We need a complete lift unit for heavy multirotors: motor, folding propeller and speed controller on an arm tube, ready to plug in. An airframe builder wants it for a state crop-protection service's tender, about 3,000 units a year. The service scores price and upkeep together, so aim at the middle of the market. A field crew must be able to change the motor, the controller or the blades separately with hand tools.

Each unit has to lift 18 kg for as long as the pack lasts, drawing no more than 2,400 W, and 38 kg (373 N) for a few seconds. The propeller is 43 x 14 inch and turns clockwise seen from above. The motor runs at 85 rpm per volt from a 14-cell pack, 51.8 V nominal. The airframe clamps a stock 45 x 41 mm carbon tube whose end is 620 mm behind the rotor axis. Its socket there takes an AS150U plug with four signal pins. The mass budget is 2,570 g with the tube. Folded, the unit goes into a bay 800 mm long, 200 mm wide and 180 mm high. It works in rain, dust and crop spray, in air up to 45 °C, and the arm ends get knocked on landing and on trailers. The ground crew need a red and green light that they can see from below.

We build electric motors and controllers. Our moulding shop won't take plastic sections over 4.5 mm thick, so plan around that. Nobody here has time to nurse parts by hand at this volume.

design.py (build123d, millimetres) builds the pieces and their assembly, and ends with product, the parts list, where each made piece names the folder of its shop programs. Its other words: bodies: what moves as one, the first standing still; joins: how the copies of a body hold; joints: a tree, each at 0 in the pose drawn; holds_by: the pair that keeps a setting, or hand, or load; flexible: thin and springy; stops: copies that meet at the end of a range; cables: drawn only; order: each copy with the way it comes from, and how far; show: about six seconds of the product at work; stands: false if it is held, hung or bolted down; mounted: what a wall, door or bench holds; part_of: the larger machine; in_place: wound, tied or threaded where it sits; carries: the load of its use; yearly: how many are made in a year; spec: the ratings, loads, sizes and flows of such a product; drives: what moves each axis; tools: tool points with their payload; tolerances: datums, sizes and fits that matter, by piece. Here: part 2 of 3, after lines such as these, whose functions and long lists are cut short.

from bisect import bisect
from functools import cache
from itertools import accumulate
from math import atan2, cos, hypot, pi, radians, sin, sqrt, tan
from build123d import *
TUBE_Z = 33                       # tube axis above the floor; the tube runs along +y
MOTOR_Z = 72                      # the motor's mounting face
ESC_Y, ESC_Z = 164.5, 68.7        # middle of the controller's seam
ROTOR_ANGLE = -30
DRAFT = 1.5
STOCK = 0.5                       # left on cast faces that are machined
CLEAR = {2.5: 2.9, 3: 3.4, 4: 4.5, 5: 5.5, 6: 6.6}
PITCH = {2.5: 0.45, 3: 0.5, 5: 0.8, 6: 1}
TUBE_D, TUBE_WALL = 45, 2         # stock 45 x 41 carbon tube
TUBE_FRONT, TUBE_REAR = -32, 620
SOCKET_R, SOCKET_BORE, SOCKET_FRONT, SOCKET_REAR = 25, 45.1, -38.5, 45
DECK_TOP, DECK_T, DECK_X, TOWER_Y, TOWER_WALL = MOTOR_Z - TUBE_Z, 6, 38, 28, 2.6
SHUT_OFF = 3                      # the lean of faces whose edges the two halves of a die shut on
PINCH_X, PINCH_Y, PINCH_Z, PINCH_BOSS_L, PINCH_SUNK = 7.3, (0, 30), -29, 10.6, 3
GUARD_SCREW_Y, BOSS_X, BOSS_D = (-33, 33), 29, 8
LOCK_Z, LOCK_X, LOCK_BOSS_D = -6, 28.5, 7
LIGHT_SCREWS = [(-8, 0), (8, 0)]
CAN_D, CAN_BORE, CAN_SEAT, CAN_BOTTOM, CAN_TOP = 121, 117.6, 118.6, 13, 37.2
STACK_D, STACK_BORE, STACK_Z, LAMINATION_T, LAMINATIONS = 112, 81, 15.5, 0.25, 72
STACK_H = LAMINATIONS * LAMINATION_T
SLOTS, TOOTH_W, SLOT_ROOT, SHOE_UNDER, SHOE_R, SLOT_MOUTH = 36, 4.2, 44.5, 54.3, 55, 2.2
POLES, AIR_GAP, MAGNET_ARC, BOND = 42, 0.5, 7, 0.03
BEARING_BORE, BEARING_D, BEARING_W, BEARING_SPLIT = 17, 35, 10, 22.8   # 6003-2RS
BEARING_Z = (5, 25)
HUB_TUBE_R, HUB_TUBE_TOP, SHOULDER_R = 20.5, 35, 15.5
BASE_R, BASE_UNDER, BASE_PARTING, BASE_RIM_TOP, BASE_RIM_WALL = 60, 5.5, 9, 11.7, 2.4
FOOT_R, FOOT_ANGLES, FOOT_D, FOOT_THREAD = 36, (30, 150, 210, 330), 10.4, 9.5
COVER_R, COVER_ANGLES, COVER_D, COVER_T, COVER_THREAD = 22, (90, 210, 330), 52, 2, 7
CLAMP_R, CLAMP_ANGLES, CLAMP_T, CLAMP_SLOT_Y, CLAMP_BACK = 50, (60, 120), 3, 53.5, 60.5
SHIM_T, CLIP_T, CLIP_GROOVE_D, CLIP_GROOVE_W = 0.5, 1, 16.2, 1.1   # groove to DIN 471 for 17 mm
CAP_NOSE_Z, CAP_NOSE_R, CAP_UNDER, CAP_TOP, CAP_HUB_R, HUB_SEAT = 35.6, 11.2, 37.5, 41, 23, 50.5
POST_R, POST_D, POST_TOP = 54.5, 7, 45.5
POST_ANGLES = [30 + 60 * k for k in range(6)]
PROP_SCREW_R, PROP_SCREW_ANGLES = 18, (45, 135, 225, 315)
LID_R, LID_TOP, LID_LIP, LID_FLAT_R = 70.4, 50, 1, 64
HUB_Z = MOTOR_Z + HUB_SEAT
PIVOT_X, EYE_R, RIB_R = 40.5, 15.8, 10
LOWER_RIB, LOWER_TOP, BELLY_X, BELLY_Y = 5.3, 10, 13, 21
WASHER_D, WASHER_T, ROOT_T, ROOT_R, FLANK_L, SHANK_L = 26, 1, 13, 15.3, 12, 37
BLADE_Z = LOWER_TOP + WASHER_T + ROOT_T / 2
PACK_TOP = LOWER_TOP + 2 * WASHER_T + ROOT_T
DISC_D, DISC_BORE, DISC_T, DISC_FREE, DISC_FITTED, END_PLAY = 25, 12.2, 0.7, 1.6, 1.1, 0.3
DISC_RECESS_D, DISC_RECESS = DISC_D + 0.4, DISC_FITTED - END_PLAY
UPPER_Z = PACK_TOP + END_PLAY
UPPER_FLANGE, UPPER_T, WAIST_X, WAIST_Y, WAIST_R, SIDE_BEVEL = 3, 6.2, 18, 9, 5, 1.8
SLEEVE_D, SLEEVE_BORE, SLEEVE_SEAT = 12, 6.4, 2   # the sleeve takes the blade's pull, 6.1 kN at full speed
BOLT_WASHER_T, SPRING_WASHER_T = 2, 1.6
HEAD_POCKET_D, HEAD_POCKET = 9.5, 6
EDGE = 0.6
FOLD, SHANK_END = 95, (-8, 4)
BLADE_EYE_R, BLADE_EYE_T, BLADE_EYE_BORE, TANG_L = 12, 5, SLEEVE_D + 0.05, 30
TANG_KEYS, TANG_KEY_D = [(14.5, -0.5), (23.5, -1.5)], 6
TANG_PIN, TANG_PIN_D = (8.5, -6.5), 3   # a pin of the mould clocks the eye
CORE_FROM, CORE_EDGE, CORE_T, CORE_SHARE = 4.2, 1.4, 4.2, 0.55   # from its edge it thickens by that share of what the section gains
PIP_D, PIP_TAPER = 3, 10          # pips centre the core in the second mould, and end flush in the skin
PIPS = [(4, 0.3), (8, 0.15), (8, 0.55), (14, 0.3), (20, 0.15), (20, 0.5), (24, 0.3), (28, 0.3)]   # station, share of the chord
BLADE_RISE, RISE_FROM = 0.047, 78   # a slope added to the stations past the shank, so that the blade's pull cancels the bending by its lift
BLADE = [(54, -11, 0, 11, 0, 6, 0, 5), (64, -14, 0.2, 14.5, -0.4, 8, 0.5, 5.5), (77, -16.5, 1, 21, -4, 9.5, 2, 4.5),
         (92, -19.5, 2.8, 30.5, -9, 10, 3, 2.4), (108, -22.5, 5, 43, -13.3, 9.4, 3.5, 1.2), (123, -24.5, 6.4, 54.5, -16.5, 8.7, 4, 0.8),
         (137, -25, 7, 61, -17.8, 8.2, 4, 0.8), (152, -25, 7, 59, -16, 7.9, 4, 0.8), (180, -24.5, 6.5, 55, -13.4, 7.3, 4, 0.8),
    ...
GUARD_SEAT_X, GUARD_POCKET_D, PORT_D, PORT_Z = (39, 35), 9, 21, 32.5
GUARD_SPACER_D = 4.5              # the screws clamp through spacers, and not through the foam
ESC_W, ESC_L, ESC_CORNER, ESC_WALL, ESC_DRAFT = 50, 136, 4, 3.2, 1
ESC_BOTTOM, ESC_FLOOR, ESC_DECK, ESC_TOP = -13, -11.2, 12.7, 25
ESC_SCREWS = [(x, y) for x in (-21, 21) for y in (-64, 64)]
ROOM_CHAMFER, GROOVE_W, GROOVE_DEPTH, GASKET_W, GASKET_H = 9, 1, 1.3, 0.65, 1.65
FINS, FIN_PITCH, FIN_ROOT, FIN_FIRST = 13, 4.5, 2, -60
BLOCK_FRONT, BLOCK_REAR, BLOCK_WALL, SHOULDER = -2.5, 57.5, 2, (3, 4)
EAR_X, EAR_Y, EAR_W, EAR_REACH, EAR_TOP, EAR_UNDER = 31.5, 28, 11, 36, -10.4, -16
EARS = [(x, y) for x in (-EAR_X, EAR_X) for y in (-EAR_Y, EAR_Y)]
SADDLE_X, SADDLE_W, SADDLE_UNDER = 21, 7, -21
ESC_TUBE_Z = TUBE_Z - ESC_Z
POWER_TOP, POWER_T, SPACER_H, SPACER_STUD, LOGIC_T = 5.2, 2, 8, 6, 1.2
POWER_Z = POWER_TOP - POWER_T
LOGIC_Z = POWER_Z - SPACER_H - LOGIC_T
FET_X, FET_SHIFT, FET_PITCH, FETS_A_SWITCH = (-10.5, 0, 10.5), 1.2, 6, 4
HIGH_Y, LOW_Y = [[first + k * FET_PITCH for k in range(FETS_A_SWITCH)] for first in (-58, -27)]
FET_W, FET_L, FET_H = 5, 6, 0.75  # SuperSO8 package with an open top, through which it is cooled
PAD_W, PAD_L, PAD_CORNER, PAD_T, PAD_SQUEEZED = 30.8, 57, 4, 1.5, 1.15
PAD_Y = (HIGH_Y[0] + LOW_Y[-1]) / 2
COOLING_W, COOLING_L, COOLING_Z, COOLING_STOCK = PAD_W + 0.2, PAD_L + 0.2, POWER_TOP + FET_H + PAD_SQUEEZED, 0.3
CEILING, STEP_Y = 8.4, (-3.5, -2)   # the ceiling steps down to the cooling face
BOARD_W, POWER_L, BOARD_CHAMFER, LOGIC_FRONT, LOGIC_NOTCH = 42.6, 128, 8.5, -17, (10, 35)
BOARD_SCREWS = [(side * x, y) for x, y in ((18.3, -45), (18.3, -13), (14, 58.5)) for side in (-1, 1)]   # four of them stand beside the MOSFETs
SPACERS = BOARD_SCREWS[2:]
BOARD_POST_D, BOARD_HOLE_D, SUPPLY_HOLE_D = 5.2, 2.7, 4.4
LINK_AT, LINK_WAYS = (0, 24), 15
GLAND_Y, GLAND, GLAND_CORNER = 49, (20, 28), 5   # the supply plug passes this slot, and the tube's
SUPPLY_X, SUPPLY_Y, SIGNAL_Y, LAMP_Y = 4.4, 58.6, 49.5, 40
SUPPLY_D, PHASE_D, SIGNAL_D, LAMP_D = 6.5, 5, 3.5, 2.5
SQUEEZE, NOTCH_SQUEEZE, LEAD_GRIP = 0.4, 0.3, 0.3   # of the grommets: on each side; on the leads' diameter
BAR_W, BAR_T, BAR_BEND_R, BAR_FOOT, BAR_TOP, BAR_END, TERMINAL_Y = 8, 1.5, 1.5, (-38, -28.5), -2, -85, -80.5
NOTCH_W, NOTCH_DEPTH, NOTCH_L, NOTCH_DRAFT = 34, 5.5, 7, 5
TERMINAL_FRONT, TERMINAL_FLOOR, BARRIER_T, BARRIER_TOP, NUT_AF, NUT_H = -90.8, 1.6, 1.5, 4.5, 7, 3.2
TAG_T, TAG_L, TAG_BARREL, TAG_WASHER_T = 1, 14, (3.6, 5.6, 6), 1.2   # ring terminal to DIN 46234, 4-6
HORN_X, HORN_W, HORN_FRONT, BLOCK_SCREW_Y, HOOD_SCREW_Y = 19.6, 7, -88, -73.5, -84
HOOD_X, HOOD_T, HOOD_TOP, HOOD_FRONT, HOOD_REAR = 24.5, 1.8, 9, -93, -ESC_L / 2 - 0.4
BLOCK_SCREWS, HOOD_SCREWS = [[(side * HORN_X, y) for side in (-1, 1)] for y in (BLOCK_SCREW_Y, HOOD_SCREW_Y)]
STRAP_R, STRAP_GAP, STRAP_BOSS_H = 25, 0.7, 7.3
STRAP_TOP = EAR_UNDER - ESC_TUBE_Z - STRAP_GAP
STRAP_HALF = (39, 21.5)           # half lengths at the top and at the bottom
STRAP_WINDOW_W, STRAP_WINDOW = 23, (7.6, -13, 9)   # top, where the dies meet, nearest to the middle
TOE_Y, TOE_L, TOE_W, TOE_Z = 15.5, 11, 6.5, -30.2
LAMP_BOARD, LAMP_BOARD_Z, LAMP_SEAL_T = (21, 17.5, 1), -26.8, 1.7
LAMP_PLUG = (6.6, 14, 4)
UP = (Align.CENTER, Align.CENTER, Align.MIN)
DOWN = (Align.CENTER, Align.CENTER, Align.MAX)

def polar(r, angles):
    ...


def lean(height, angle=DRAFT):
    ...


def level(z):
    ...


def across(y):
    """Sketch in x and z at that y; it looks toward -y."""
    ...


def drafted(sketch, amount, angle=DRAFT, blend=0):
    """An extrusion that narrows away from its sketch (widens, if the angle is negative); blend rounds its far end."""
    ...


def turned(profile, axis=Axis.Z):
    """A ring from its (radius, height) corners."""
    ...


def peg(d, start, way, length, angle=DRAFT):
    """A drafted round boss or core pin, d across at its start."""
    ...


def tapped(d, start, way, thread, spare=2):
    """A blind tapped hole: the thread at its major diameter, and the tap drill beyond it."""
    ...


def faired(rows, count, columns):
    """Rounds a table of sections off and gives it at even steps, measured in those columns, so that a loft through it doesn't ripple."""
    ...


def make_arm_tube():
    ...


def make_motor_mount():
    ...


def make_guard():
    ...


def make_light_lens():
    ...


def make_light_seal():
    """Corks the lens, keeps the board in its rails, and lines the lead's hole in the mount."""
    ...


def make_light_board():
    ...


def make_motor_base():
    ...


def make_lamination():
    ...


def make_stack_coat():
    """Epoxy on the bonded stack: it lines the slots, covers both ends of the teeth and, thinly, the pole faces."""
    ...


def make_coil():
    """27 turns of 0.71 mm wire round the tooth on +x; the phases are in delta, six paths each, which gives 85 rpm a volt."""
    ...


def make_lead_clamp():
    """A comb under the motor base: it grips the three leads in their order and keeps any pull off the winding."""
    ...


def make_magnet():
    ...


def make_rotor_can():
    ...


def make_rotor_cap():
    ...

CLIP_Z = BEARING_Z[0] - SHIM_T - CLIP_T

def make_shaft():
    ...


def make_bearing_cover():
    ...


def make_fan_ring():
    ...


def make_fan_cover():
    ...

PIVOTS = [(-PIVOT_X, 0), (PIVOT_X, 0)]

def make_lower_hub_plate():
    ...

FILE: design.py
def make_upper_hub_plate():
    with BuildPart() as plate:
        with BuildSketch():
            SlotCenterToCenter(2 * PIVOT_X, 2 * EYE_R)
        extrude(amount=UPPER_FLANGE)
        chamfer(plate.edges().group_by(Axis.Z)[0], EDGE)
        with BuildSketch(level(UPPER_FLANGE)):
            SlotCenterToCenter(2 * PIVOT_X, 2 * RIB_R)
        extrude(amount=UPPER_T - UPPER_FLANGE)
        chamfer(plate.edges().group_by(Axis.Z)[-1], SIDE_BEVEL)
        with BuildSketch(Plane.YZ):   # bevels along both flanks
            with Locations((-EYE_R, UPPER_FLANGE), (EYE_R, UPPER_FLANGE)):
                RegularPolygon(SIDE_BEVEL, 4)
        extrude(amount=60, both=True, mode=Mode.SUBTRACT)
        with BuildSketch():
            with Locations((0, WAIST_Y + 10), (0, -WAIST_Y - 10)):
                RectangleRounded(2 * WAIST_X, 20, WAIST_R)
        extrude(amount=UPPER_T, mode=Mode.SUBTRACT)
        with Locations(*[Pos(x, y) * Rot(180, 0, 0) for x, y in PIVOTS]):
            CounterBoreHole(CLEAR[6] / 2, SLEEVE_D / 2, DISC_RECESS + SLEEVE_SEAT)
            Cylinder(DISC_RECESS_D / 2, DISC_RECESS, align=DOWN, mode=Mode.SUBTRACT)
    return plate.part


def on_camber(u, radius, lead_y, lead_z, trail_y, trail_z, thick, camber, edge):
    """The middle and the thickness of a NACA four-digit section, at that share of its chord."""
    lead, chord = Vector(radius - PIVOT_X, lead_y, lead_z), Vector(0, trail_y - lead_y, trail_z - lead_z)
    up = Vector(0, -chord.Z, chord.Y).normalized()
    arch = camber / 100 * chord.length * (1 - ((u - 0.4) / (0.4 if u < 0.4 else 0.6)) ** 2)
    return lead + chord * u + up * arch, 10 * thick * (0.2969 * sqrt(u) - 0.126 * u - 0.3516 * u ** 2 + 0.2843 * u ** 3 - 0.1036 * u ** 4) + u * edge


def aerofoil(*station):
    """A section's points: the trailing edge, over the top to the nose, and back underneath."""
    line = [on_camber(1 - cos(k * pi / 20), *station) for k in range(-10, 11)]
    return [middle + (0, 0, thick / 2 * (1 if k < 10 else -1)) for k, (middle, thick) in enumerate(line)]


def blade_section(points):
    top, under = points[0], points[-1]
    tail = (top + under) / 2 + Vector(0, 0.3 * (top - under).length, 0)
    return Wire([Edge.make_spline(points, parameters=list(range(len(points)))), Edge.make_spline([under, tail, top])])


def blade_pins():
    """What the mould's pins leave free: they hold the eye by its bore and by the hole in its tang."""
    face, skin = BLADE_EYE_T / 2, (ROOT_T - BLADE_EYE_T) / 2
    with BuildPart() as pins:
        for side in (-1, 1):
            add(peg(SLEEVE_D + 0.4, (0, 0, side * face), (0, 0, side), skin, -1))
        add(peg(TANG_PIN_D + 0.4, (*TANG_PIN, -face), (0, 0, -1), skin, -1))
        for d, at in ((BLADE_EYE_BORE, (0, 0)), (TANG_PIN_D, TANG_PIN)):
            add(peg(d, (*at, -face), (0, 0, 1), BLADE_EYE_T, 0))
    return pins.part


def blade_eye_outline():
    with BuildSketch() as plan:
        with BuildLine():
            ThreePointArc((0, BLADE_EYE_R), (-BLADE_EYE_R, 0), (0, -BLADE_EYE_R))
            Polyline((0, -BLADE_EYE_R), (FLANK_L / 2, -BLADE_EYE_R), *[(TANG_L, y) for y in SHANK_END], (FLANK_L / 2, BLADE_EYE_R), (0, BLADE_EYE_R))
        make_face()
        fillet([v for v in plan.vertices() if v.X > 1], 4)
    return plan.sketch


def make_blade_eye():
    with BuildPart() as eye:
        extrude(blade_eye_outline(), amount=BLADE_EYE_T / 2, both=True)
        Hole(BLADE_EYE_BORE / 2)
        with Locations(*TANG_KEYS):
            Hole(TANG_KEY_D / 2)
        with Locations(TANG_PIN):
            Hole(TANG_PIN_D / 2)
    return eye.part


def root_outline():
    with BuildSketch() as plan:
        Circle(ROOT_R)
        Polygon((0, -ROOT_R), (FLANK_L, -ROOT_R), *[(SHANK_L, y) for y in SHANK_END], (FLANK_L, ROOT_R), (0, ROOT_R), align=None)
        fillet([v for v in plan.vertices() if v.X > 1], 4)
    return plan.sketch


def blade_root():
    with BuildPart() as root:
        add([drafted(root_outline(), side * ROOT_T / 2) for side in (-1, 1)])
        fillet(root.edges().group_by(Axis.Z)[0] + root.edges().group_by(Axis.Z)[-1], 1.5)
    return root.solid()


def blade_stations():
    risen = [[value + BLADE_RISE * max(row[0] - RISE_FROM, 0) * (column in (2, 4)) for column, value in enumerate(row)] for row in BLADE]
    return faired(risen, 45, (0, 1, 3))


@cache
def blade_body():
    """Root and wing, before the eye, the core and the mould's pins are taken out."""
    with BuildPart() as body:
        add(blade_root())
        add(Solid.make_loft([blade_section(aerofoil(*station)) for station in blade_stations()]))
    return body.part


def core_section(station):
    shares = [k / 200 for k in range(181) if on_camber(k / 200, *station)[1] > CORE_FROM]
    line = [on_camber(shares[0] + (shares[-1] - shares[0]) * (k / 6) ** 1.5, *station) for k in range(7)]
    top, under = [[middle + (0, 0, side * min(CORE_EDGE + CORE_SHARE * (thick - CORE_FROM), CORE_T) / 2) for middle, thick in line] for side in (1, -1)]
    return Wire([Edge.make_spline(top, parameters=list(range(7))), Edge.make_line(top[-1], under[-1]), Edge.make_spline(under[::-1], parameters=list(range(7))), Edge.make_line(under[0], top[0])])


def core_stations():
    return [station for station in blade_stations()[1:] if on_camber(0.3, *station)[1] > CORE_FROM + 0.1]


@cache
def core_blank():
    """The core with its pips at full length; its fork straddles the eye's tang."""
    with BuildPart() as core:
        add(Solid.make_loft([core_section(station) for station in core_stations()[::2]], ruled=True))
        add([drafted(blade_eye_outline(), side * ROOT_T / 2, -1) for side in (-1, 1)], mode=Mode.SUBTRACT)
        for k, u in PIPS:
            middle, thick = on_camber(u, *blade_stations()[k])
            reach = thick / 2 + 1
            tip = PIP_D / 2 - lean(reach, PIP_TAPER)
            add(Pos(middle) * turned([(0, -reach), (tip, -reach), (PIP_D / 2, 0), (tip, reach), (0, reach)]))
    return core.part


def make_blade_core():
    with BuildPart() as core:
        add(core_blank())
        add(blade_body(), mode=Mode.INTERSECT)
    return core.part


def make_blade():
    with BuildPart() as blade:
        add(blade_body())
        add(core_blank(), mode=Mode.SUBTRACT)
        add(make_blade_eye(), mode=Mode.SUBTRACT)
        add(blade_pins(), mode=Mode.SUBTRACT)
    return blade.part


SLEEVE_L = UPPER_Z - LOWER_TOP + DISC_RECESS + 2 * SLEEVE_SEAT
SLEEVE_OUTSIDE = SLEEVE_D - 0.04


def make_pivot_sleeve():
    with BuildPart() as sleeve:
        Cylinder(SLEEVE_OUTSIDE / 2, SLEEVE_L, align=UP)
        chamfer(sleeve.edges().filter_by(GeomType.CIRCLE), 0.3)
        Hole(SLEEVE_BORE / 2)
    return sleeve.part


def ring(bore, outside, height, edge=0):
    with BuildPart() as part:
        Cylinder(outside / 2, height, align=UP)
        if edge:
            chamfer(part.edges().filter_by(GeomType.CIRCLE), edge)
        Hole(bore / 2)
    return part.part


def make_friction_washer():
    with BuildPart() as washer:
        with BuildSketch():
            Circle(WASHER_D / 2)
            Circle(SLEEVE_D / 2 + 0.15, mode=Mode.SUBTRACT)
        extrude(amount=WASHER_T)
    return washer.part


# ================================================================ Speed controller

def clipped(z, width, length, corner, radius):
    """A rectangle whose corners are cut off to pass the housing's screws."""
    with BuildSketch(level(z)) as outline:
        Rectangle(width, length)
        chamfer(outline.vertices(), corner)
        fillet(outline.vertices(), radius)
    return outline.sketch


def room_outline(z, grow=0):
    return clipped(z, ESC_W - 2 * (ESC_WALL - grow), ESC_L - 2 * (ESC_WALL - grow), ROOM_CHAMFER + grow * (2 - sqrt(2)), 3 + grow)


def gasket_outline(z, width):
    return room_outline(z, (ESC_WALL + width) / 2) - room_outline(z, (ESC_WALL - width) / 2)


def case_outline(z):
    grow = lean(-z, ESC_DRAFT)
    with BuildSketch(level(z)) as outline:
        RectangleRounded(ESC_W + 2 * grow, ESC_L + 2 * grow, ESC_CORNER + grow)
    return outline.sketch


def gland_outline(z, grow=0):
    with BuildSketch(level(z)) as outline:
        RectangleRounded(*[size + 2 * grow for size in GLAND], GLAND_CORNER + grow)
    return outline.sketch


def notch(length, grow=0):
    """The notch in the base's seam, from the front wall inward."""
    top, bottom = NOTCH_W / 2 + grow, NOTCH_W / 2 + grow - lean(NOTCH_DEPTH + 2 * grow, NOTCH_DRAFT)
    with BuildPart() as prism:
        with BuildSketch(Plane.XZ) as section:
            Polygon((-bottom, -NOTCH_DEPTH - grow), (bottom, -NOTCH_DEPTH - grow), (top, grow), (-top, grow), align=None)
            fillet(section.vertices().group_by(Axis.Y)[0], 1.5 + grow)
        extrude(amount=-length)
    return prism.part


def esc_base_casting():
    with BuildPart() as base:
        add(drafted(case_outline(EAR_TOP), -EAR_TOP, ESC_DRAFT))
        add(drafted(case_outline(EAR_TOP), ESC_BOTTOM - EAR_TOP, 2))
        with BuildSketch(level(EAR_TOP), mode=Mode.PRIVATE) as ears:
            with Locations((0, -EAR_Y), (0, EAR_Y)):   # each pair of ears is one beam, which takes the strap's pull under the floor to its saddle
                RectangleRounded(2 * EAR_REACH, EAR_W, 3.5)
            with Locations((-HORN_X, HORN_FRONT), (HORN_X, HORN_FRONT)):   # two horns carry the terminal block
                RectangleRounded(HORN_W, -HORN_FRONT - ESC_L / 2 + 5, 2.5, align=(Align.CENTER, Align.MIN))
        add(drafted(ears.sketch, EAR_UNDER - EAR_TOP, 2))
        with BuildSketch(level(ESC_BOTTOM), mode=Mode.PRIVATE) as saddles:
            with Locations((0, -EAR_Y), (0, EAR_Y)):
                RectangleRounded(2 * SADDLE_X, SADDLE_W, 1.5)
        add(drafted(saddles.sketch, SADDLE_UNDER - ESC_BOTTOM, 2))
        add(peg(TUBE_D, (0, -ESC_L, ESC_TUBE_Z), (0, 1, 0), 2 * ESC_L, 0), mode=Mode.SUBTRACT)
        add(drafted(room_outline(0), ESC_FLOOR, ESC_DRAFT, 0.5), mode=Mode.SUBTRACT)
        add(Pos(0, -ESC_L / 2 - 1) * notch(NOTCH_L + 3), mode=Mode.SUBTRACT)
        add(drafted(Pos(0, GLAND_Y) * gland_outline(ESC_BOTTOM), ESC_FLOOR - ESC_BOTTOM, -2), mode=Mode.SUBTRACT)
    return base.part


POST_THREAD, CASE_THREAD = 4.8, 8


def make_controller_base():
    with BuildPart() as base:
        add(esc_base_casting())
        for x, y in ESC_SCREWS:
            add(tapped(2.5, (x, y, 0), (0, 0, -1), CASE_THREAD), mode=Mode.SUBTRACT)
        for d, places in ((CLEAR[3], EARS), (3, BLOCK_SCREWS + HOOD_SCREWS)):
            for x, y in places:
                add(peg(d, (x, y, EAR_TOP), (0, 0, -1), 6, 0), mode=Mode.SUBTRACT)
    return base.part


def esc_cover_room():
    top = ESC_TOP - 1.8
    with BuildPart() as room:
        add(drafted(room_outline(0), CEILING, ESC_DRAFT))
        with BuildSketch(level(CEILING), mode=Mode.PRIVATE) as well:   # over the capacitors
            with Locations((0, (BLOCK_FRONT + BLOCK_REAR) / 2)):
                RectangleRounded(ESC_W - 2 * ESC_WALL - 0.5, BLOCK_REAR - BLOCK_FRONT - 2 * BLOCK_WALL, 2.5)
        add(drafted(well.sketch, top - CEILING, ESC_DRAFT) & shouldered(BLOCK_WALL))
        with BuildSketch(Plane.YZ):
            face = COOLING_Z - COOLING_STOCK
            Polygon((-ESC_L / 2, face), (STEP_Y[0], face), (STEP_Y[1], CEILING), (-ESC_L / 2, CEILING), align=None)
        extrude(amount=ESC_W / 2, both=True, mode=Mode.SUBTRACT)
        extrude(gasket_outline(0, GROOVE_W), amount=GROOVE_DEPTH)
        for x, y in BOARD_SCREWS:
            add(peg(BOARD_POST_D, (x, y, POWER_TOP - STOCK), (0, 0, 1), CEILING - POWER_TOP + STOCK, -2), mode=Mode.SUBTRACT)
        with BuildSketch(level(POWER_TOP + 0.8), mode=Mode.PRIVATE) as webs:   # they tie the posts to the nearest wall
            with Locations(*[Pos(x, y) * Rot(0, 0, (90 if y < 0 else 45) * (-1 if x > 0 else 1)) for x, y in BOARD_SCREWS]):
                Rectangle(4, 4.2, align=(Align.CENTER, Align.MIN))
        add(drafted(webs.sketch, CEILING - POWER_TOP - 0.8, -2), mode=Mode.SUBTRACT)
    return room.part


def shouldered(inset=0):
    """The section of fins and block, with its bevelled shoulders, along the whole controller."""
    foot = ESC_W / 2 - lean(ESC_DECK, ESC_DRAFT) - 0.3 - inset
    knee = foot - lean(ESC_TOP - ESC_DECK - SHOULDER[1])
    half = [(foot + 0.2, 0), (foot, ESC_DECK), (knee, ESC_TOP - SHOULDER[1] - inset / 3), (knee - SHOULDER[0], ESC_TOP - inset / 3)]
    with BuildPart() as bar:
        with BuildSketch(Plane.XZ):
            Polygon(*half, *[(-x, z) for x, z in half[::-1]], align=None)
        extrude(amount=ESC_L / 2, both=True)
    return bar.part


def esc_cover_casting():
    with BuildPart() as cover:
        add(drafted(case_outline(0), ESC_DECK, ESC_DRAFT))
        with BuildSketch(level(ESC_DECK), mode=Mode.PRIVATE) as crown:
            with Locations(*[(0, FIN_FIRST + k * FIN_PITCH) for k in range(FINS)]):
                Rectangle(ESC_W + 2, FIN_ROOT)
            with Locations((0, (BLOCK_FRONT + BLOCK_REAR) / 2)):
                RectangleRounded(ESC_W, BLOCK_REAR - BLOCK_FRONT, 2.5)
        add(drafted(crown.sketch, ESC_TOP - ESC_DECK) & shouldered())
        add(esc_cover_room(), mode=Mode.SUBTRACT)
    return cover.part


def make_controller_cover():
    with BuildPart() as cover:
        add(esc_cover_casting())
        with BuildSketch(level(COOLING_Z)):   # the cooling face, whose rim locates the pad
            with Locations((0, PAD_Y)):
                RectangleRounded(COOLING_W, COOLING_L, PAD_CORNER)
        extrude(amount=-1, mode=Mode.SUBTRACT)
        for x, y in BOARD_SCREWS:
            add(peg(6, (x, y, POWER_TOP), (0, 0, -1), 1, 0), mode=Mode.SUBTRACT)
            add(tapped(2.5, (x, y, POWER_TOP), (0, 0, 1), POST_THREAD, 1), mode=Mode.SUBTRACT)
        with Locations(*ESC_SCREWS):
            Cylinder(CLEAR[2.5] / 2, ESC_DECK, align=UP, mode=Mode.SUBTRACT)
    return cover.part


def strap_room():
    inner = TUBE_D / 2
    with BuildPart() as room:
        with BuildSketch(Plane.XZ):
            Circle(inner)
            Polygon((-inner, 0), (inner, 0), (inner + lean(30, 1), 30), (-inner - lean(30, 1), 30), align=None)
        extrude(amount=50, both=True)
    return room.part


def strap_window(side):
    """A window's upper part, which a slide forms, and its lower end, which the lower die forms."""
    top, split, inner = STRAP_WINDOW
    with BuildSketch(Plane.YZ.offset(side * 10)) as upper:
        with Locations((0, top - 30)):
            SlotOverall(60, STRAP_WINDOW_W, rotation=90)
    with BuildSketch(level(split)) as lower:
        with Locations((side * (inner + 20), 0)):
            SlotOverall(40, STRAP_WINDOW_W + 0.7)
    return drafted(upper.sketch, side * 50, -DRAFT).split(level(split)), drafted(lower.sketch, -15, -DRAFT)


def strap_flank():
    """The strap's outline from the side, right across; both halves of the die shut on its ends."""
    knee = (STRAP_HALF[0] - 1, 11)
    half = [(STRAP_HALF[1], -STRAP_R - 1), (STRAP_HALF[0] - 4.5, -5), knee, (knee[0] + lean(STRAP_TOP - knee[1], SHUT_OFF), STRAP_TOP)]
    with BuildPart() as prism:
        with BuildSketch(Plane.YZ) as flank:
            Polygon(*half, *[(-y, z) for y, z in half[::-1]], align=None)
            fillet([v for v in flank.vertices() if -10 < v.Y < 15], 20)
        extrude(amount=30, both=True)
    return prism.part


def strap_casting():
    with BuildPart() as strap:
        with BuildSketch(Plane.XZ):
            with BuildLine():
                ThreePointArc((-STRAP_R, 0), (0, -STRAP_R), (STRAP_R, 0))
                Polyline((STRAP_R, 0), (STRAP_R + lean(STRAP_TOP, 1), STRAP_TOP), (-STRAP_R - lean(STRAP_TOP, 1), STRAP_TOP), (-STRAP_R, 0))
            make_face()
        extrude(amount=STRAP_HALF[0], both=True)
        add(strap_flank(), mode=Mode.INTERSECT)
        with BuildSketch(level(STRAP_TOP), mode=Mode.PRIVATE) as bosses:
            with Locations(*[(side * (EAR_REACH - 7.5), y) for side in (-1, 1) for y in (-EAR_Y, EAR_Y)]):
                RectangleRounded(14, EAR_W - 0.6, 3.5)
        add(drafted(bosses.sketch, -STRAP_BOSS_H, 2))
        with BuildSketch(level(STRAP_TOP), mode=Mode.PRIVATE) as tongues:   # they locate the strap between the ears
            RectangleRounded(2 * (STRAP_R + lean(STRAP_TOP, 1)), 2 * EAR_Y - EAR_W - 0.6, 0.5)
        add(drafted(tongues.sketch, ESC_BOTTOM - EAR_UNDER - 0.6, 2))
        with BuildSketch(level(TOE_Z), mode=Mode.PRIVATE) as toes:
            with Locations((0, -TOE_Y), (0, TOE_Y)):
                RectangleRounded(TOE_W, TOE_L, 1)
        for toe in toes.sketch.faces():
            with BuildSketch(level(-STRAP_R + 1.5), mode=Mode.PRIVATE) as heel:
                with Locations((0, toe.center().Y)):
                    RectangleRounded(TOE_W + 6, TOE_L + 1, 1)
            loft([toe, heel.sketch.face()])
        add(strap_room(), mode=Mode.SUBTRACT)
        add([*strap_window(-1), *strap_window(1)], mode=Mode.SUBTRACT)
    return strap.part


def make_strap():
    with BuildPart() as strap:
        add(strap_casting())
        for x, y in EARS:
            add(peg(3, (x, y, STRAP_TOP), (0, 0, -1), STRAP_BOSS_H, 0), mode=Mode.SUBTRACT)
    return strap.part


def make_case_gasket():
    with BuildPart() as gasket:
        extrude(gasket_outline(0, GASKET_W), amount=GASKET_H)
    return gasket.part


GLAND_HOLES = [(-SUPPLY_X, SUPPLY_Y, SUPPLY_D), (SUPPLY_X, SUPPLY_Y, SUPPLY_D), (0, SIGNAL_Y, SIGNAL_D), (0, LAMP_Y, LAMP_D)]


def make_floor_grommet():
    """Its flange lies on z = 0, on the base's floor."""
    with BuildPart() as grommet:
        add(drafted(gland_outline(0, SQUEEZE + 0.1), -4.5, 1))
        chamfer(grommet.edges().group_by(Axis.Z)[0], 0.6)
        extrude(gland_outline(0, SQUEEZE + 1), amount=1.2)
        with Locations((0, -GLAND_Y)):
            for x, y, d in GLAND_HOLES:
                with Locations((x, y)):
                    Hole((d - LEAD_GRIP) / 2)
    return grommet.part


def make_phase_grommet():
    """It is slid onto the bars, and squeezed into the notch as the case closes."""
    with BuildPart() as grommet:
        add(notch(NOTCH_L, NOTCH_SQUEEZE))
        with Locations(*[(x, 0, BAR_TOP - BAR_T / 2) for x in FET_X]):
            Box(BAR_W - LEAD_GRIP, 2 * NOTCH_L, BAR_T - LEAD_GRIP, mode=Mode.SUBTRACT)
    return grommet.part


BAR_DROP, BAR_MITRE = POWER_Z - BAR_TOP, tan(radians(45 / 2))


def make_phase_bar():
    """Its foot is soldered under the power board; a joggle of 45 degrees brings it down to the notch."""
    knee, shift = BAR_FOOT[0], BAR_T * BAR_MITRE
    top = [(BAR_FOOT[1], POWER_Z), (knee, POWER_Z), (knee - BAR_DROP, BAR_TOP), (BAR_END, BAR_TOP)]
    under = [(y + shift * (0 < k < 3), z - BAR_T) for k, (y, z) in enumerate(top)]
    with BuildPart() as bar:
        with BuildSketch(Plane.YZ) as side:
            Polygon(*top, *under[::-1], align=None)
            for corners, radius in (((top[1], under[2]), BAR_BEND_R + BAR_T), ((top[2], under[1]), BAR_BEND_R)):
                fillet([side.vertices().sort_by_distance(corner)[0] for corner in corners], radius)
        extrude(amount=BAR_W / 2, both=True)
        with Locations((0, TERMINAL_Y)):
            Hole(CLEAR[4] / 2)
    return bar.part


NUT_Z, BLOCK_FLOOR_TOP = BAR_TOP - BAR_T - NUT_H, EAR_TOP + TERMINAL_FLOOR


def make_terminal_block():
    """It lies on the horns, bears the bars, keeps their nuts from turning, and stands between the phases."""
    seat, length = BAR_TOP - BAR_T, HOOD_REAR - TERMINAL_FRONT
    with BuildPart() as block:
        with BuildSketch(level(EAR_TOP)):
            with Locations((0, TERMINAL_FRONT)):
                RectangleRounded(2 * HOOD_X, length, 1, align=(Align.CENTER, Align.MIN))
            with Locations(*BLOCK_SCREWS, *HOOD_SCREWS):
                Circle(CLEAR[3] / 2, mode=Mode.SUBTRACT)
        extrude(amount=TERMINAL_FLOOR)
        with BuildSketch(level(BLOCK_FLOOR_TOP), mode=Mode.PRIVATE) as barriers:
            with Locations(*[(x / 2, TERMINAL_FRONT) for x in FET_X if x]):
                Rectangle(BARRIER_T, length, align=(Align.CENTER, Align.MIN))
        add(drafted(barriers.sketch, BARRIER_TOP - BLOCK_FLOOR_TOP, 0.6))
        with BuildSketch(level(BLOCK_FLOOR_TOP), mode=Mode.PRIVATE) as bench:
            with Locations((0, TERMINAL_Y)):
                RectangleRounded(2 * FET_X[-1] + NUT_AF + 3.4, NUT_AF + 4, 3)
        add(drafted(bench.sketch, seat - BLOCK_FLOOR_TOP, 1))
        with BuildSketch(level(NUT_Z), mode=Mode.PRIVATE) as pockets:
            with Locations(*[(x, TERMINAL_Y) for x in FET_X]):
                RegularPolygon(NUT_AF / 2 + 0.1, 6, major_radius=False, rotation=30)
        add(drafted(pockets.sketch, NUT_H, -0.6), mode=Mode.SUBTRACT)
        for x in FET_X:
            add(peg(6, (x, TERMINAL_Y, NUT_Z), (0, 0, -1), NUT_Z - BLOCK_FLOOR_TOP, 1), mode=Mode.SUBTRACT)
    return block.part


def make_phase_hood():
    """Covers the terminals; it lifts off behind the motor. Its top lies on z = 0."""
    depth, length = HOOD_TOP - BLOCK_FLOOR_TOP - HOOD_T, HOOD_REAR - HOOD_FRONT
    with BuildPart() as hood:
        with BuildSketch():
            with Locations((0, HOOD_FRONT)):
                Rectangle(2 * HOOD_X, length, align=(Align.CENTER, Align.MIN))
        extrude(amount=-HOOD_T)
        with BuildSketch(level(-HOOD_T), mode=Mode.PRIVATE) as skirts:
            with Locations(*[(side * (HOOD_X - HOOD_T / 2), HOOD_FRONT) for side in (-1, 1)]):
                Rectangle(HOOD_T, length, align=(Align.CENTER, Align.MIN))
        add(drafted(skirts.sketch, -depth, 0.6))
        with BuildSketch(level(-HOOD_T), mode=Mode.PRIVATE) as apron:
            with Locations((0, HOOD_FRONT)):
                Rectangle(2 * HOOD_X, HOOD_T, align=(Align.CENTER, Align.MIN))
        add(drafted(apron.sketch, HOOD_T - HOOD_TOP, 0.6))
        for x, y in HOOD_SCREWS:
            add(peg(7.4, (x, y, -HOOD_T), (0, 0, -1), depth, 0.6))
            add(peg(CLEAR[3], (x, y, 0), (0, 0, -1), depth + HOOD_T, -0.6), mode=Mode.SUBTRACT)
    return hood.part


def make_thermal_pad():
    with BuildPart() as pad:
        with BuildSketch():
            RectangleRounded(PAD_W, PAD_L, PAD_CORNER)
        extrude(amount=PAD_T)
    return pad.part


def make_power_board():
    with BuildPart() as board:
        with BuildSketch() as outline:
            Rectangle(BOARD_W, POWER_L)
            chamfer(outline.vertices(), BOARD_CHAMFER)
            with Locations(*BOARD_SCREWS):
                Circle(BOARD_HOLE_D / 2, mode=Mode.SUBTRACT)
            with Locations((-SUPPLY_X, SUPPLY_Y), (SUPPLY_X, SUPPLY_Y)):
                Circle(SUPPLY_HOLE_D / 2, mode=Mode.SUBTRACT)
        extrude(amount=POWER_T)
    return board.part


def make_logic_board():
    with BuildPart() as board:
        with BuildSketch() as outline:
            Rectangle(BOARD_W, POWER_L)
            chamfer(outline.vertices(), BOARD_CHAMFER)
            with Locations((0, LOGIC_FRONT)):
                Rectangle(BOARD_W, POWER_L, align=(Align.CENTER, Align.MAX), mode=Mode.SUBTRACT)
            with Locations((0, LOGIC_NOTCH[1])):   # passes the leads, and leaves their plugs in reach
                RectangleRounded(2 * LOGIC_NOTCH[0], 40, 2, align=(Align.CENTER, Align.MIN), mode=Mode.SUBTRACT)
            with Locations(*SPACERS):
                Circle(BOARD_HOLE_D / 2, mode=Mode.SUBTRACT)
        extrude(amount=LOGIC_T)
    return board.part

# ================================================================ Bought parts

def socket_screw(d, length, head_d, head_h, key, head="cap"):
    top = 0 if head == "countersunk" else head_h
    crown = {"cap": [(d / 2, 0), (head_d / 2, 0), (head_d / 2, head_h - d / 10), (head_d / 2 - d / 10, head_h)],
             "button": [(d / 2, 0), (head_d / 2, 0), (head_d / 2, 0.25), (0.45 * head_d, 0.42 * head_h), (0.35 * head_d, 0.8 * head_h), (0.24 * head_d, head_h)],
             "countersunk": [(d / 2, -head_h), (head_d / 2, 0)]}[head]
    with BuildPart() as screw:
        with BuildSketch(Plane.XZ):
            Polygon((0, -length), (0.38 * d, -length), (d / 2, 0.12 * d - length), *crown, (0, top), align=None)
        revolve()
        with BuildSketch(level(top)):
            RegularPolygon(key / 2, 6, major_radius=False)
        extrude(amount=-0.55 * head_h, mode=Mode.SUBTRACT)
    return screw.part


def cap_screw(d, length):
    return socket_screw(d, length, {2.5: 4.5, 3: 5.5, 4: 7, 5: 8.5}[d], d, {2.5: 2, 3: 2.5, 4: 3, 5: 4}[d])


def button_screw(length):
    return socket_screw(3, length, 5.7, 1.65, 2, "button")


def make_bearing_outer_ring():
    """With its balls and seals; the seals lie below the rings' faces."""
    with BuildPart() as outer:
        add(ring(BEARING_SPLIT + 0.1, BEARING_D, BEARING_W, 0.3))
        with Locations((0, 0, 0), (0, 0, BEARING_W)):
            Cylinder(SHOULDER_R - 0.5, 0.8, mode=Mode.SUBTRACT)
    return outer.part


def make_disc_spring():
    """As fitted; its free height is DISC_FREE."""
    rise = DISC_FITTED - DISC_T
    return turned([(DISC_BORE / 2, rise), (DISC_D / 2, 0), (DISC_D / 2, DISC_T), (DISC_BORE / 2, DISC_FITTED)])


def make_circlip():
    with BuildPart() as clip:
        with BuildSketch():
            Circle(10.2)
            with Locations((10.2, -2.6), (10.2, 2.6)):
                Circle(1.9)
                Circle(0.85, mode=Mode.SUBTRACT)
            Circle(CLIP_GROOVE_D / 2, mode=Mode.SUBTRACT)
            Rectangle(15, 1.2, align=(Align.MIN, Align.CENTER), mode=Mode.SUBTRACT)
        extrude(amount=CLIP_T)
    return clip.part


def make_board_spacer():
    with BuildPart() as spacer:
        with BuildSketch():
            RegularPolygon(2.25, 6, major_radius=False)
        extrude(amount=SPACER_H)
        Cylinder(1.25, SPACER_STUD, align=DOWN)
        with Locations((0, 0, SPACER_H)):
            Hole(1.25, 5.5)
    return spacer.part


def make_terminal_nut():
    with BuildPart() as nut:
        with BuildSketch():
            RegularPolygon(NUT_AF / 2, 6, major_radius=False, rotation=30)
        extrude(amount=NUT_H)
        Hole(2)
    return nut.part


def make_mosfet():
    with BuildPart() as fet:
        Box(FET_L, FET_W, FET_H, align=UP)
    return fet.part


def make_board_link(mate):
    """The two halves of a 1.27 mm board-to-board connector, each from its board toward +z."""
    length = 1.27 * LINK_WAYS
    with BuildPart() as half:
        Box(length + 0.3, 3.4, 4.5 if mate == "socket" else SPACER_H - 4.5, align=UP)
        with Locations((0, 0, 4.5 if mate == "socket" else SPACER_H - 4.5)):
            if mate == "socket":
                Box(length - 0.7, 1.8, 3.2, align=DOWN, mode=Mode.SUBTRACT)
            else:
                Box(length - 0.8, 1.7, 3, align=UP)
    return half.part


def make_lead_connector(ways):
    """A JST GH socket with its latched plug in it."""
    with BuildPart() as connector:
        Box(3.25 + 1.25 * ways, 4.25, 4.2, align=UP)
        Box(1.25 + 1.25 * ways, 3, 7.3, align=UP)
    return connector.part


def make_phase_connector():
    """A ring terminal on the motor's lead; its barrel hangs past the end of the bar."""
    bore, outside, length = TAG_BARREL
    with BuildPart() as tag:
        with BuildSketch():
            Circle(BAR_W / 2)
            Rectangle(bore, TAG_L - length + 1, align=(Align.CENTER, Align.MAX))
            Circle(2.15, mode=Mode.SUBTRACT)
        extrude(amount=TAG_T)
        with BuildSketch(across(length - TAG_L)):
            with Locations((0, TAG_T - outside / 2)):
                Circle(outside / 2)
                Circle(bore / 2, mode=Mode.SUBTRACT)
        extrude(amount=length)
    return tag.part


def make_light_plug():
    with BuildPart() as pair:
        Box(*LAMP_PLUG)
    return pair.part


LAMP_PLUG_Z = LAMP_PLUG[2] / 2 - sqrt((TUBE_D / 2 - TUBE_WALL) ** 2 - (LAMP_PLUG[0] / 2) ** 2)
PLUG_L, PLUG_W, PLUG_H, PLUG_OUT = 30, 24, 13, 9   # it stands out of the tube far enough to grip
PLUG_Z = TUBE_Z - sqrt((TUBE_D / 2 - TUBE_WALL - 3) ** 2 - (PLUG_W / 2 - 3) ** 2) + PLUG_H / 2 - 3
PLUG_Y = TUBE_REAR - PLUG_L + PLUG_OUT


def make_supply_plug():
    with BuildPart() as plug:
        with BuildSketch(across(PLUG_L)):
            RectangleRounded(PLUG_W, PLUG_H, 3)
        extrude(amount=PLUG_L)
        with BuildSketch(across(PLUG_L)):
            with Locations((-6.5, 1), (6.5, 1)):
                Circle(3.6)
            with Locations((0, -4)):
                Rectangle(8, 2.4)
        extrude(amount=12, mode=Mode.SUBTRACT)
    return plug.part


# ================================================================ Assembly

ON_TUBE = Pos(0, 0, TUBE_Z)
MOTOR = Pos(0, 0, MOTOR_Z)
ROTOR = MOTOR * Rot(0, 0, ROTOR_ANGLE)
HUB = ROTOR * Pos(0, 0, HUB_SEAT)
EYES = [HUB * Rot(0, 0, angle) * Pos(PIVOT_X, 0, 0) for angle in (0, 180)]
ESC = Pos(0, ESC_Y, ESC_Z)
LIGHT = Pos(0, SOCKET_FRONT, TUBE_Z)
FLIP, FORWARD = Rot(180, 0, 0), Rot(90, 0, 0)
FETS = [(x + FET_SHIFT, y) for x in FET_X for y in HIGH_Y + LOW_Y]
BOLT_Z = UPPER_Z + UPPER_T
TERMINALS = [ESC * Pos(x, TERMINAL_Y) for x in FET_X]


def sideways(side):
    return Rot(0, 90 * side, 0)


if __name__ == "__main__":
    lamination, coil, magnet, blade, fet, spacer = make_lamination(), make_coil(), make_magnet(), make_blade(), make_mosfet(), make_board_spacer()
    outer_ring, inner_ring = make_bearing_outer_ring(), ring(BEARING_BORE, BEARING_SPLIT, BEARING_W)
    sleeve, friction_washer, disc_spring = make_pivot_sleeve(), make_friction_washer(), make_disc_spring()
    bolt, bolt_washer, spring_washer = socket_screw(6, 35, 10, 4, 4), ring(6.4, 10, BOLT_WASHER_T, 0.3), ring(6.1, 9.9, SPRING_WASHER_T, 0.5)
    m5x14, m3x14, case_screw, board_screw = cap_screw(5, 14), cap_screw(3, 14), cap_screw(2.5, 20), cap_screw(2.5, 6)
    m3x8, m3x10, rear_screw, front_screw = button_screw(8), button_screw(10), button_screw(12), button_screw(16)
    m3_washer, fan_screw = ring(3.2, 7, 0.5), socket_screw(3, 10, 6.72, 1.86, 2, "countersunk")
    front_spacer, rear_spacer = [ring(3.2, GUARD_SPACER_D, seat - BOSS_X) for seat in GUARD_SEAT_X]
    blade_eye, blade_core, hub_screw, m3x6, hood_screw = make_blade_eye(), make_blade_core(), cap_screw(5, 16), button_screw(6), button_screw(25)
    bar, tag, nut, tag_washer, tag_screw = make_phase_bar(), make_phase_connector(), make_terminal_nut(), ring(4.1, 7, TAG_WASHER_T), cap_screw(4, 8)
    assembly = Compound(children=[
        ON_TUBE * make_arm_tube(),  # Arm tube-1
        ON_TUBE * make_motor_mount(),  # Motor mount-1
        *[ON_TUBE * Pos(-PINCH_X, y, PINCH_Z) * sideways(-1) * m3x14 for y in PINCH_Y],  # Pinch screw
        *[ON_TUBE * Pos(side * LOCK_X, 0, LOCK_Z) * sideways(side) * m3x10 for side in (-1, 1)],  # Lock screw
        Location() * make_guard(),  # Guard-1
        *[ON_TUBE * Pos(side * BOSS_X, GUARD_SCREW_Y[0], 0) * sideways(side) * front_spacer for side in (-1, 1)],  # Front guard spacer
        *[ON_TUBE * Pos(side * BOSS_X, GUARD_SCREW_Y[1], 0) * sideways(side) * rear_spacer for side in (-1, 1)],  # Rear guard spacer
        *[ON_TUBE * Pos(side * seat, y, 0) * sideways(side) * m3_washer for side in (-1, 1) for y, seat in zip(GUARD_SCREW_Y, GUARD_SEAT_X)],  # Guard washer
        *[ON_TUBE * Pos(side * (GUARD_SEAT_X[0] + 0.5), GUARD_SCREW_Y[0], 0) * sideways(side) * front_screw for side in (-1, 1)],  # Front guard screw
        *[ON_TUBE * Pos(side * (GUARD_SEAT_X[1] + 0.5), GUARD_SCREW_Y[1], 0) * sideways(side) * rear_screw for side in (-1, 1)],  # Rear guard screw
        LIGHT * make_light_lens(),  # Light lens-1
        LIGHT * Pos(0, -LAMP_BOARD[1] / 2 - LAMP_SEAL_T, LAMP_BOARD_Z + LAMP_BOARD[2]) * Rot(0, 180, 0) * make_light_board(),  # Light board-1
        LIGHT * make_light_seal(),  # Light seal-1
        *[LIGHT * Pos(x, -2, z) * FORWARD * m3x8 for x, z in LIGHT_SCREWS],  # Light screw
        ON_TUBE * Pos(0, 0, LAMP_PLUG_Z) * make_light_plug(),  # Light plug-1
        MOTOR * make_motor_base(),  # Motor base-1
        *[MOTOR * Pos(x, y, -DECK_T) * FLIP * m5x14 for x, y in polar(FOOT_R, FOOT_ANGLES)],  # Motor screw
        *[MOTOR * Pos(0, 0, STACK_Z + k * LAMINATION_T) * lamination for k in range(LAMINATIONS)],  # Lamination
        MOTOR * Pos(0, 0, STACK_Z + STACK_H / 2) * make_stack_coat(),  # Stack coat-1
        *[MOTOR * Pos(0, 0, STACK_Z + STACK_H / 2) * Rot(0, 0, k * 360 / SLOTS) * coil for k in range(SLOTS)],  # Coil
        *[MOTOR * Pos(0, 0, z) * outer_ring for z in BEARING_Z],  # Bearing outer ring
        *[ROTOR * Pos(0, 0, z) * inner_ring for z in BEARING_Z],  # Bearing inner ring
        MOTOR * make_bearing_cover(),  # Bearing cover-1
        *[MOTOR * Pos(x, y, -COVER_T) * FLIP * m3x8 for x, y in polar(COVER_R, COVER_ANGLES)],  # Cover screw
        MOTOR * Pos(0, 0, BASE_UNDER) * make_lead_clamp(),  # Lead clamp-1
        *[MOTOR * Pos(x, y, BASE_UNDER - CLAMP_T) * FLIP * m3x8 for x, y in polar(CLAMP_R, CLAMP_ANGLES)],  # Clamp screw
        ROTOR * make_rotor_cap(),  # Rotor cap-1
        ROTOR * make_shaft(),  # Shaft-1
        ROTOR * Pos(0, 0, CAN_BOTTOM) * make_rotor_can(),  # Rotor can-1
        *[ROTOR * Pos(0, 0, STACK_Z) * Rot(0, 0, k * 360 / POLES) * magnet for k in range(POLES)],  # Magnet
        ROTOR * Pos(0, 0, HUB_TUBE_TOP) * ring(17.2, 22.4, CAP_NOSE_Z - HUB_TUBE_TOP),  # Wave washer-1
        ROTOR * Pos(0, 0, CLIP_Z + CLIP_T) * ring(17.1, 24, SHIM_T),  # Shim-1
        ROTOR * Pos(0, 0, CLIP_Z) * make_circlip(),  # Circlip-1
        ROTOR * make_fan_ring(),  # Fan ring-1
        ROTOR * make_fan_cover(),  # Fan cover-1
        *[ROTOR * Pos(x, y, LID_TOP - 0.04) * fan_screw for x, y in polar(POST_R, POST_ANGLES)],  # Fan screw
        HUB * make_lower_hub_plate(),  # Lower hub plate-1
        *[HUB * Pos(x, y, LOWER_TOP - HEAD_POCKET) * hub_screw for x, y in polar(PROP_SCREW_R, PROP_SCREW_ANGLES)],  # Hub screw
        *[eye * Pos(0, 0, LOWER_TOP - SLEEVE_SEAT) * sleeve for eye in EYES],  # Pivot sleeve
        *[eye * Pos(0, 0, z) * friction_washer for z in (LOWER_TOP, PACK_TOP - WASHER_T) for eye in EYES],  # Friction washer
        *[eye * Pos(0, 0, PACK_TOP) * disc_spring for eye in EYES],  # Disc spring
        *[eye * Pos(0, 0, BLADE_Z) * blade for eye in EYES],  # Blade
        *[eye * Pos(0, 0, BLADE_Z) * blade_eye for eye in EYES],  # Blade eye
        *[eye * Pos(0, 0, BLADE_Z) * blade_core for eye in EYES],  # Blade core
        HUB * Pos(0, 0, UPPER_Z) * make_upper_hub_plate(),  # Upper hub plate-1
        *[eye * Pos(0, 0, BOLT_Z) * bolt_washer for eye in EYES],  # Bolt washer
        *[eye * Pos(0, 0, BOLT_Z + BOLT_WASHER_T) * spring_washer for eye in EYES],  # Spring washer
        *[eye * Pos(0, 0, BOLT_Z + BOLT_WASHER_T + SPRING_WASHER_T) * bolt for eye in EYES],  # Pivot bolt
        ESC * make_controller_base(),  # Controller base-1
        ESC * make_controller_cover(),  # Controller cover-1
        *[ESC * Pos(x, y, ESC_DECK) * case_screw for x, y in ESC_SCREWS],  # Case screw
        ESC * Pos(0, 0, GROOVE_DEPTH - GASKET_H) * make_case_gasket(),  # Case gasket-1
        ESC * Pos(0, GLAND_Y, ESC_FLOOR) * make_floor_grommet(),  # Floor grommet-1
        ESC * Pos(0, -ESC_L / 2) * make_phase_grommet(),  # Phase grommet-1
        *[ESC * Pos(x, 0) * bar for x in FET_X],  # Phase bar
        ESC * make_terminal_block(),  # Terminal block-1
        *[ESC * Pos(x, y, BLOCK_FLOOR_TOP) * m3x6 for x, y in BLOCK_SCREWS],  # Block screw
        *[terminal * Pos(0, 0, NUT_Z) * nut for terminal in TERMINALS],  # Terminal nut
        *[terminal * Pos(0, 0, BAR_TOP) * tag for terminal in TERMINALS],  # Phase connector
        *[terminal * Pos(0, 0, BAR_TOP + TAG_T) * tag_washer for terminal in TERMINALS],  # Terminal washer
        *[terminal * Pos(0, 0, BAR_TOP + TAG_T + TAG_WASHER_T) * tag_screw for terminal in TERMINALS],  # Terminal screw
        ESC * Pos(0, 0, HOOD_TOP) * make_phase_hood(),  # Phase hood-1
        *[ESC * Pos(x, y, HOOD_TOP) * hood_screw for x, y in HOOD_SCREWS],  # Hood screw
        ESC * Pos(0, 0, LOGIC_Z) * make_logic_board(),  # Logic board-1
        *[ESC * Pos(x, y, POWER_Z) * FLIP * spacer for x, y in SPACERS],  # Board spacer
        ESC * Pos(0, 0, POWER_Z) * make_power_board(),  # Power board-1
        *[ESC * Pos(*at, LOGIC_Z if at in SPACERS else POWER_Z) * FLIP * board_screw for at in BOARD_SCREWS],  # Board screw
        *[ESC * Pos(x, y, POWER_TOP) * fet for x, y in FETS],  # MOSFET
        ESC * Pos(0, PAD_Y, POWER_TOP + FET_H) * make_thermal_pad(),  # Thermal pad-1
        ESC * Pos(*LINK_AT, LOGIC_Z + LOGIC_T) * make_board_link("socket"),  # Link socket-1
        ESC * Pos(*LINK_AT, POWER_Z) * FLIP * make_board_link("header"),  # Link header-1
        ESC * Pos(0, SIGNAL_Y, POWER_Z) * FLIP * make_lead_connector(5),  # Signal connector-1
        ESC * Pos(0, LAMP_Y, POWER_Z) * FLIP * make_lead_connector(3),  # Light connector-1
        Pos(0, ESC_Y, TUBE_Z) * make_strap(),  # Strap-1
        *[ESC * Pos(x, y, EAR_TOP) * m3_washer for x, y in EARS],  # Strap washer
        *[ESC * Pos(x, y, EAR_TOP + 0.5) * m3x14 for x, y in EARS],  # Strap screw
        Pos(0, PLUG_Y, PLUG_Z) * make_supply_plug(),  # Supply plug-1
    ])


def copies(name, count):
    return [f"{name}-{k + 1}" for k in range(count)]


def made(name, material, finish, **more):
    return {name: {"folder": name.lower().replace(" ", "_"), "material": material, "finish": finish, **more}}


def put(names, way, travel, **more):
    return {"put": [names] if isinstance(names, str) else names, "from": way, "travel": travel, **more}


def thread(male, d, start, end):
    return {"male": male, "d": d, "pitch": PITCH[d], "from": [0, 0, start], "to": [0, 0, end]}


def lead(d, colour, *points):
    return {"d": d, "finish": f"{colour} rubber", "through": [["frame", list(at), list(way)] for at, way in points]}


ABOVE, BELOW, FRONT, REAR, LEFT, RIGHT = [0, 0, 1], [0, 0, -1], [0, -1, 0], [0, 1, 0], [-1, 0, 0], [1, 0, 0]
PIVOT_AT = [[*xy, HUB_Z + BLADE_Z] for xy in polar(PIVOT_X, (ROTOR_ANGLE, ROTOR_ANGLE + 180))]
GREY, STAINLESS = "#cfd0cd paint", "stainless steel"
SUPPLY_AT, SIGNAL_AT, LAMP_AT, TAG_AT = (ESC_Y + y for y in (SUPPLY_Y, SIGNAL_Y, LAMP_Y, TERMINAL_Y - TAG_L))
UNDER_BOARD, COIL_UNDER, TAG_Z, LAMP_Z = ESC_Z + POWER_Z, MOTOR_Z + STACK_Z - 2.5, ESC_Z + BAR_TOP + TAG_T - TAG_BARREL[1] / 2, TUBE_Z + LAMP_PLUG_Z

product = {
    "name": "Drone propulsion arm set, 85 KV, with a 43 inch folding propeller",
    "yearly": 3000,
    "part_of": "heavy-lift multirotor",
    "stands": False,
    "mounted": ["Arm tube-1"],
    "pieces": {
        "Arm tube": {"bought": "carbon fibre tube 45 x 41 x 652, 3K twill, drilled", "material": "carbon fibre", "finish": "#3a3a3c plastic", "grams": 270},
        **made("Motor mount", "aluminium A380", GREY),
        **made("Guard", "foam", "#aaa6a3 plastic"),
        **made("Light lens", "PC", "clear"),
        **made("Light board", "FR4", "white plastic"),
        **made("Light seal", "silicone", "black rubber"),
        **made("Motor base", "aluminium A380", GREY),
        **made("Lamination", "electrical steel M270-35A", "steel"),
        **made("Bearing cover", "aluminium 6061-T6", "aluminium"),
        **made("Lead clamp", "PA6-GF30", "black plastic"),
        **made("Phase hood", "PA6-GF30", "#b9bab8 plastic"),
        **made("Terminal block", "PA6-GF30", "#b9bab8 plastic"),
        **made("Phase bar", "copper", "tin"),
        **made("Rotor cap", "aluminium A380", "#2c2c2e paint"),
        **made("Shaft", "alloy steel 42CrMo4", "steel"),
        **made("Rotor can", "mild steel S235", "#e2e2e0 paint"),
        **made("Fan ring", "PA6-GF30", "#d2d3d1 plastic"),
        **made("Fan cover", "PA6-GF30", "#d2d3d1 plastic"),
        **made("Lower hub plate", "aluminium 7075-T6", "#303032 anodised aluminium"),
        **made("Upper hub plate", "aluminium 7075-T6", "#303032 anodised aluminium"),
        **made("Pivot sleeve", "stainless steel 303", STAINLESS),
        **made("Friction washer", "acetal (POM)", "black plastic"),
        **made("Blade", "PA6-GF30", "#4f5052 plastic"),
        **made("Blade core", "PA6-GF30", "#4f5052 plastic"),
        **made("Blade eye", "aluminium 7075-T6", "#303032 anodised aluminium"),
        **made("Controller base", "aluminium A380", GREY),
        **made("Controller cover", "aluminium A380", GREY),
        **made("Strap", "aluminium A380", GREY),
        **made("Case gasket", "silicone", "#606060 rubber"),
        **made("Floor grommet", "silicone", "black rubber"),
        **made("Phase grommet", "silicone", "black rubber"),
        **made("Thermal pad", "silicone", "#7f9cc0 rubber"),
        **made("Power board", "FR4", "green plastic"),
        **made("Logic board", "FR4", "green plastic"),
        "Stack coat": {"bought": "epoxy resin for coating motor cores, class H, 0.2 thick, 0.03 on the pole faces", "material": "epoxy resin", "finish": "#2f6f5a plastic", "grams": 6},
        "Coil": {"bought": "enamelled copper wire 0.71 mm, 220 C, 27 turns: motor stator winding, 58.8 V 230 A peak", "material": "copper", "finish": "copper", "grams": 5},
        "Magnet": {"bought": "neodymium arc magnet N42UH 18 x 7 x 2.3, 180 C, nickel plated", "material": "neodymium", "finish": "nickel", "grams": 2.2},
        "Bearing outer ring": {"bought": "BEARING 6003"},
        "Bearing inner ring": {"bought": "BEARING 6003"},
        "Wave washer": {"bought": "wave spring washer 17.2 x 22.4, free height 1.4, 60 N fitted", "material": "spring steel", "finish": "blackened steel", "grams": 0.4},
        "Shim": {"bought": "DIN988 shim ring 17 x 24 x 0.5", "material": "spring steel", "finish": "steel", "grams": 0.9},
        "Circlip": {"bought": "DIN471 circlip 17 x 1", "material": "spring steel", "finish": "blackened steel", "grams": 0.8, "flexible": True},
        "Disc spring": {"bought": f"DIN2093 disc spring C25, {DISC_D} x {DISC_BORE} x {DISC_T}, free height {DISC_FREE}, 500 N fitted", "material": "stainless spring steel 301", "finish": STAINLESS, "grams": 2.1},
        "Pivot bolt": {"bought": "DIN7984 M6x35 low head socket screw, class 10.9, zinc-nickel", "material": "steel", "finish": "zinc steel", "grams": 8.5, "threads": [thread(True, 6, -17, -35)]},
        "Bolt washer": {"bought": "hardened washer 6.4 x 10 x 2, zinc-nickel", "material": "steel", "finish": "zinc steel", "grams": 0.7},
        "Spring washer": {"bought": "DIN7980 spring washer M6", "material": "stainless spring steel 301", "finish": STAINLESS, "grams": 0.5},
        # Every screw goes in with threadlocker, but for the light's two, which have a dry nylon patch: the liquid would crack the lens.
        # Pivot bolts take 8 N m, the M5 screws 5, terminal screws 1.5, pinch screws 1, strap screws 0.4 and light screws 0.15
        "Motor screw": {"bought": "ISO4762 M5x14", "finish": STAINLESS},
        "Hub screw": {"bought": "ISO4762 M5x16", "finish": STAINLESS},
        "Pinch screw": {"bought": "ISO4762 M3x14", "finish": STAINLESS},
        "Strap screw": {"bought": "ISO4762 M3x14", "finish": STAINLESS},
        "Case screw": {"bought": "ISO4762 M2.5x20", "finish": STAINLESS},
        "Board screw": {"bought": "ISO4762 M2.5x6", "finish": STAINLESS},
        "Lock screw": {"bought": "ISO7380 M3x10", "finish": STAINLESS},
        "Front guard screw": {"bought": "ISO7380 M3x16", "finish": STAINLESS},
        "Rear guard screw": {"bought": "ISO7380 M3x12", "finish": STAINLESS},
        "Light screw": {"bought": "ISO7380 M3x8", "finish": STAINLESS},
        "Cover screw": {"bought": "ISO7380 M3x8", "finish": STAINLESS},
        "Clamp screw": {"bought": "ISO7380 M3x8", "finish": STAINLESS},
        "Block screw": {"bought": "ISO7380 M3x6", "finish": STAINLESS},
        "Hood screw": {"bought": "ISO7380 M3x25", "finish": STAINLESS},
        "Terminal screw": {"bought": "ISO4762 M4x8", "finish": STAINLESS},
        "Terminal nut": {"bought": "ISO4032 M4", "finish": STAINLESS},
        "Terminal washer": {"bought": "DIN7980 spring washer M4", "material": "stainless spring steel 301", "finish": STAINLESS, "grams": 0.2},
        "Fan screw": {"bought": "ISO10642 M3x10", "finish": STAINLESS},
        "Front guard spacer": {"bought": "round spacer 3.2 x 4.5 x 10", "material": "aluminium", "finish": "aluminium", "grams": 0.2},
        "Rear guard spacer": {"bought": "round spacer 3.2 x 4.5 x 6", "material": "aluminium", "finish": "aluminium", "grams": 0.1},
        "Guard washer": {"bought": "ISO7089 M3", "finish": STAINLESS},
        "Strap washer": {"bought": "ISO7089 M3", "finish": STAINLESS},
        "Board spacer": {"bought": "hexagon spacer M2.5 x 8, male and female", "material": "brass", "finish": "brass", "grams": 1.1, "threads": [thread(True, 2.5, 0, -SPACER_STUD), thread(False, 2.5, SPACER_H, SPACER_H - 5.5)]},
        "MOSFET": {"bought": "MOSFET BSC040N10NS5SC, SuperSO8, cooled on both sides, 100 V 140 A 4 mOhm", "material": "epoxy", "finish": "black plastic", "grams": 0.1},
        "Link socket": {"bought": "board-to-board socket 2 x 15, 1.27 mm", "finish": "black plastic", "grams": 0.6},
        "Link header": {"bought": "board-to-board header 2 x 15, 1.27 mm", "finish": "black plastic", "grams": 0.6},
        "Signal connector": {"bought": "JST GH 5-way socket with latched plug", "finish": "white plastic", "grams": 0.4},
        "Light connector": {"bought": "JST GH 3-way socket with latched plug", "finish": "white plastic", "grams": 0.3},
        "Light plug": {"bought": "Molex PicoBlade 3-way wire-to-wire plug and socket, keyed", "finish": "white plastic", "grams": 0.3},
        # The motor's leads part here, so that it comes off alone
        "Phase connector": {"bought": "DIN46234 ring terminal 4-6, tinned copper, crimped and soldered", "material": "copper", "finish": "tin", "grams": 1.3},
        "Supply plug": {"bought": "AS150U keyed anti-spark plug, 2 poles 150 A peak, with 4 signal pins", "finish": "black plastic", "grams": 16},
    },
    "bodies": {
        "frame": ["Arm tube-1"],
        "rotor": ["Rotor cap-1", "Shaft-1", "Rotor can-1", *copies("Magnet", POLES), *copies("Bearing inner ring", 2), "Wave washer-1", "Shim-1", "Circlip-1", "Fan ring-1", "Fan cover-1",
                  *copies("Fan screw", 6), "Lower hub plate-1", *copies("Hub screw", 4), *copies("Pivot sleeve", 2), *copies("Friction washer", 4), *copies("Disc spring", 2), "Upper hub plate-1",
                  *copies("Bolt washer", 2), *copies("Spring washer", 2), *copies("Pivot bolt", 2)],
        "right blade": ["Blade-1", "Blade eye-1", "Blade core-1"],
        "left blade": ["Blade-2", "Blade eye-2", "Blade core-2"],
    },
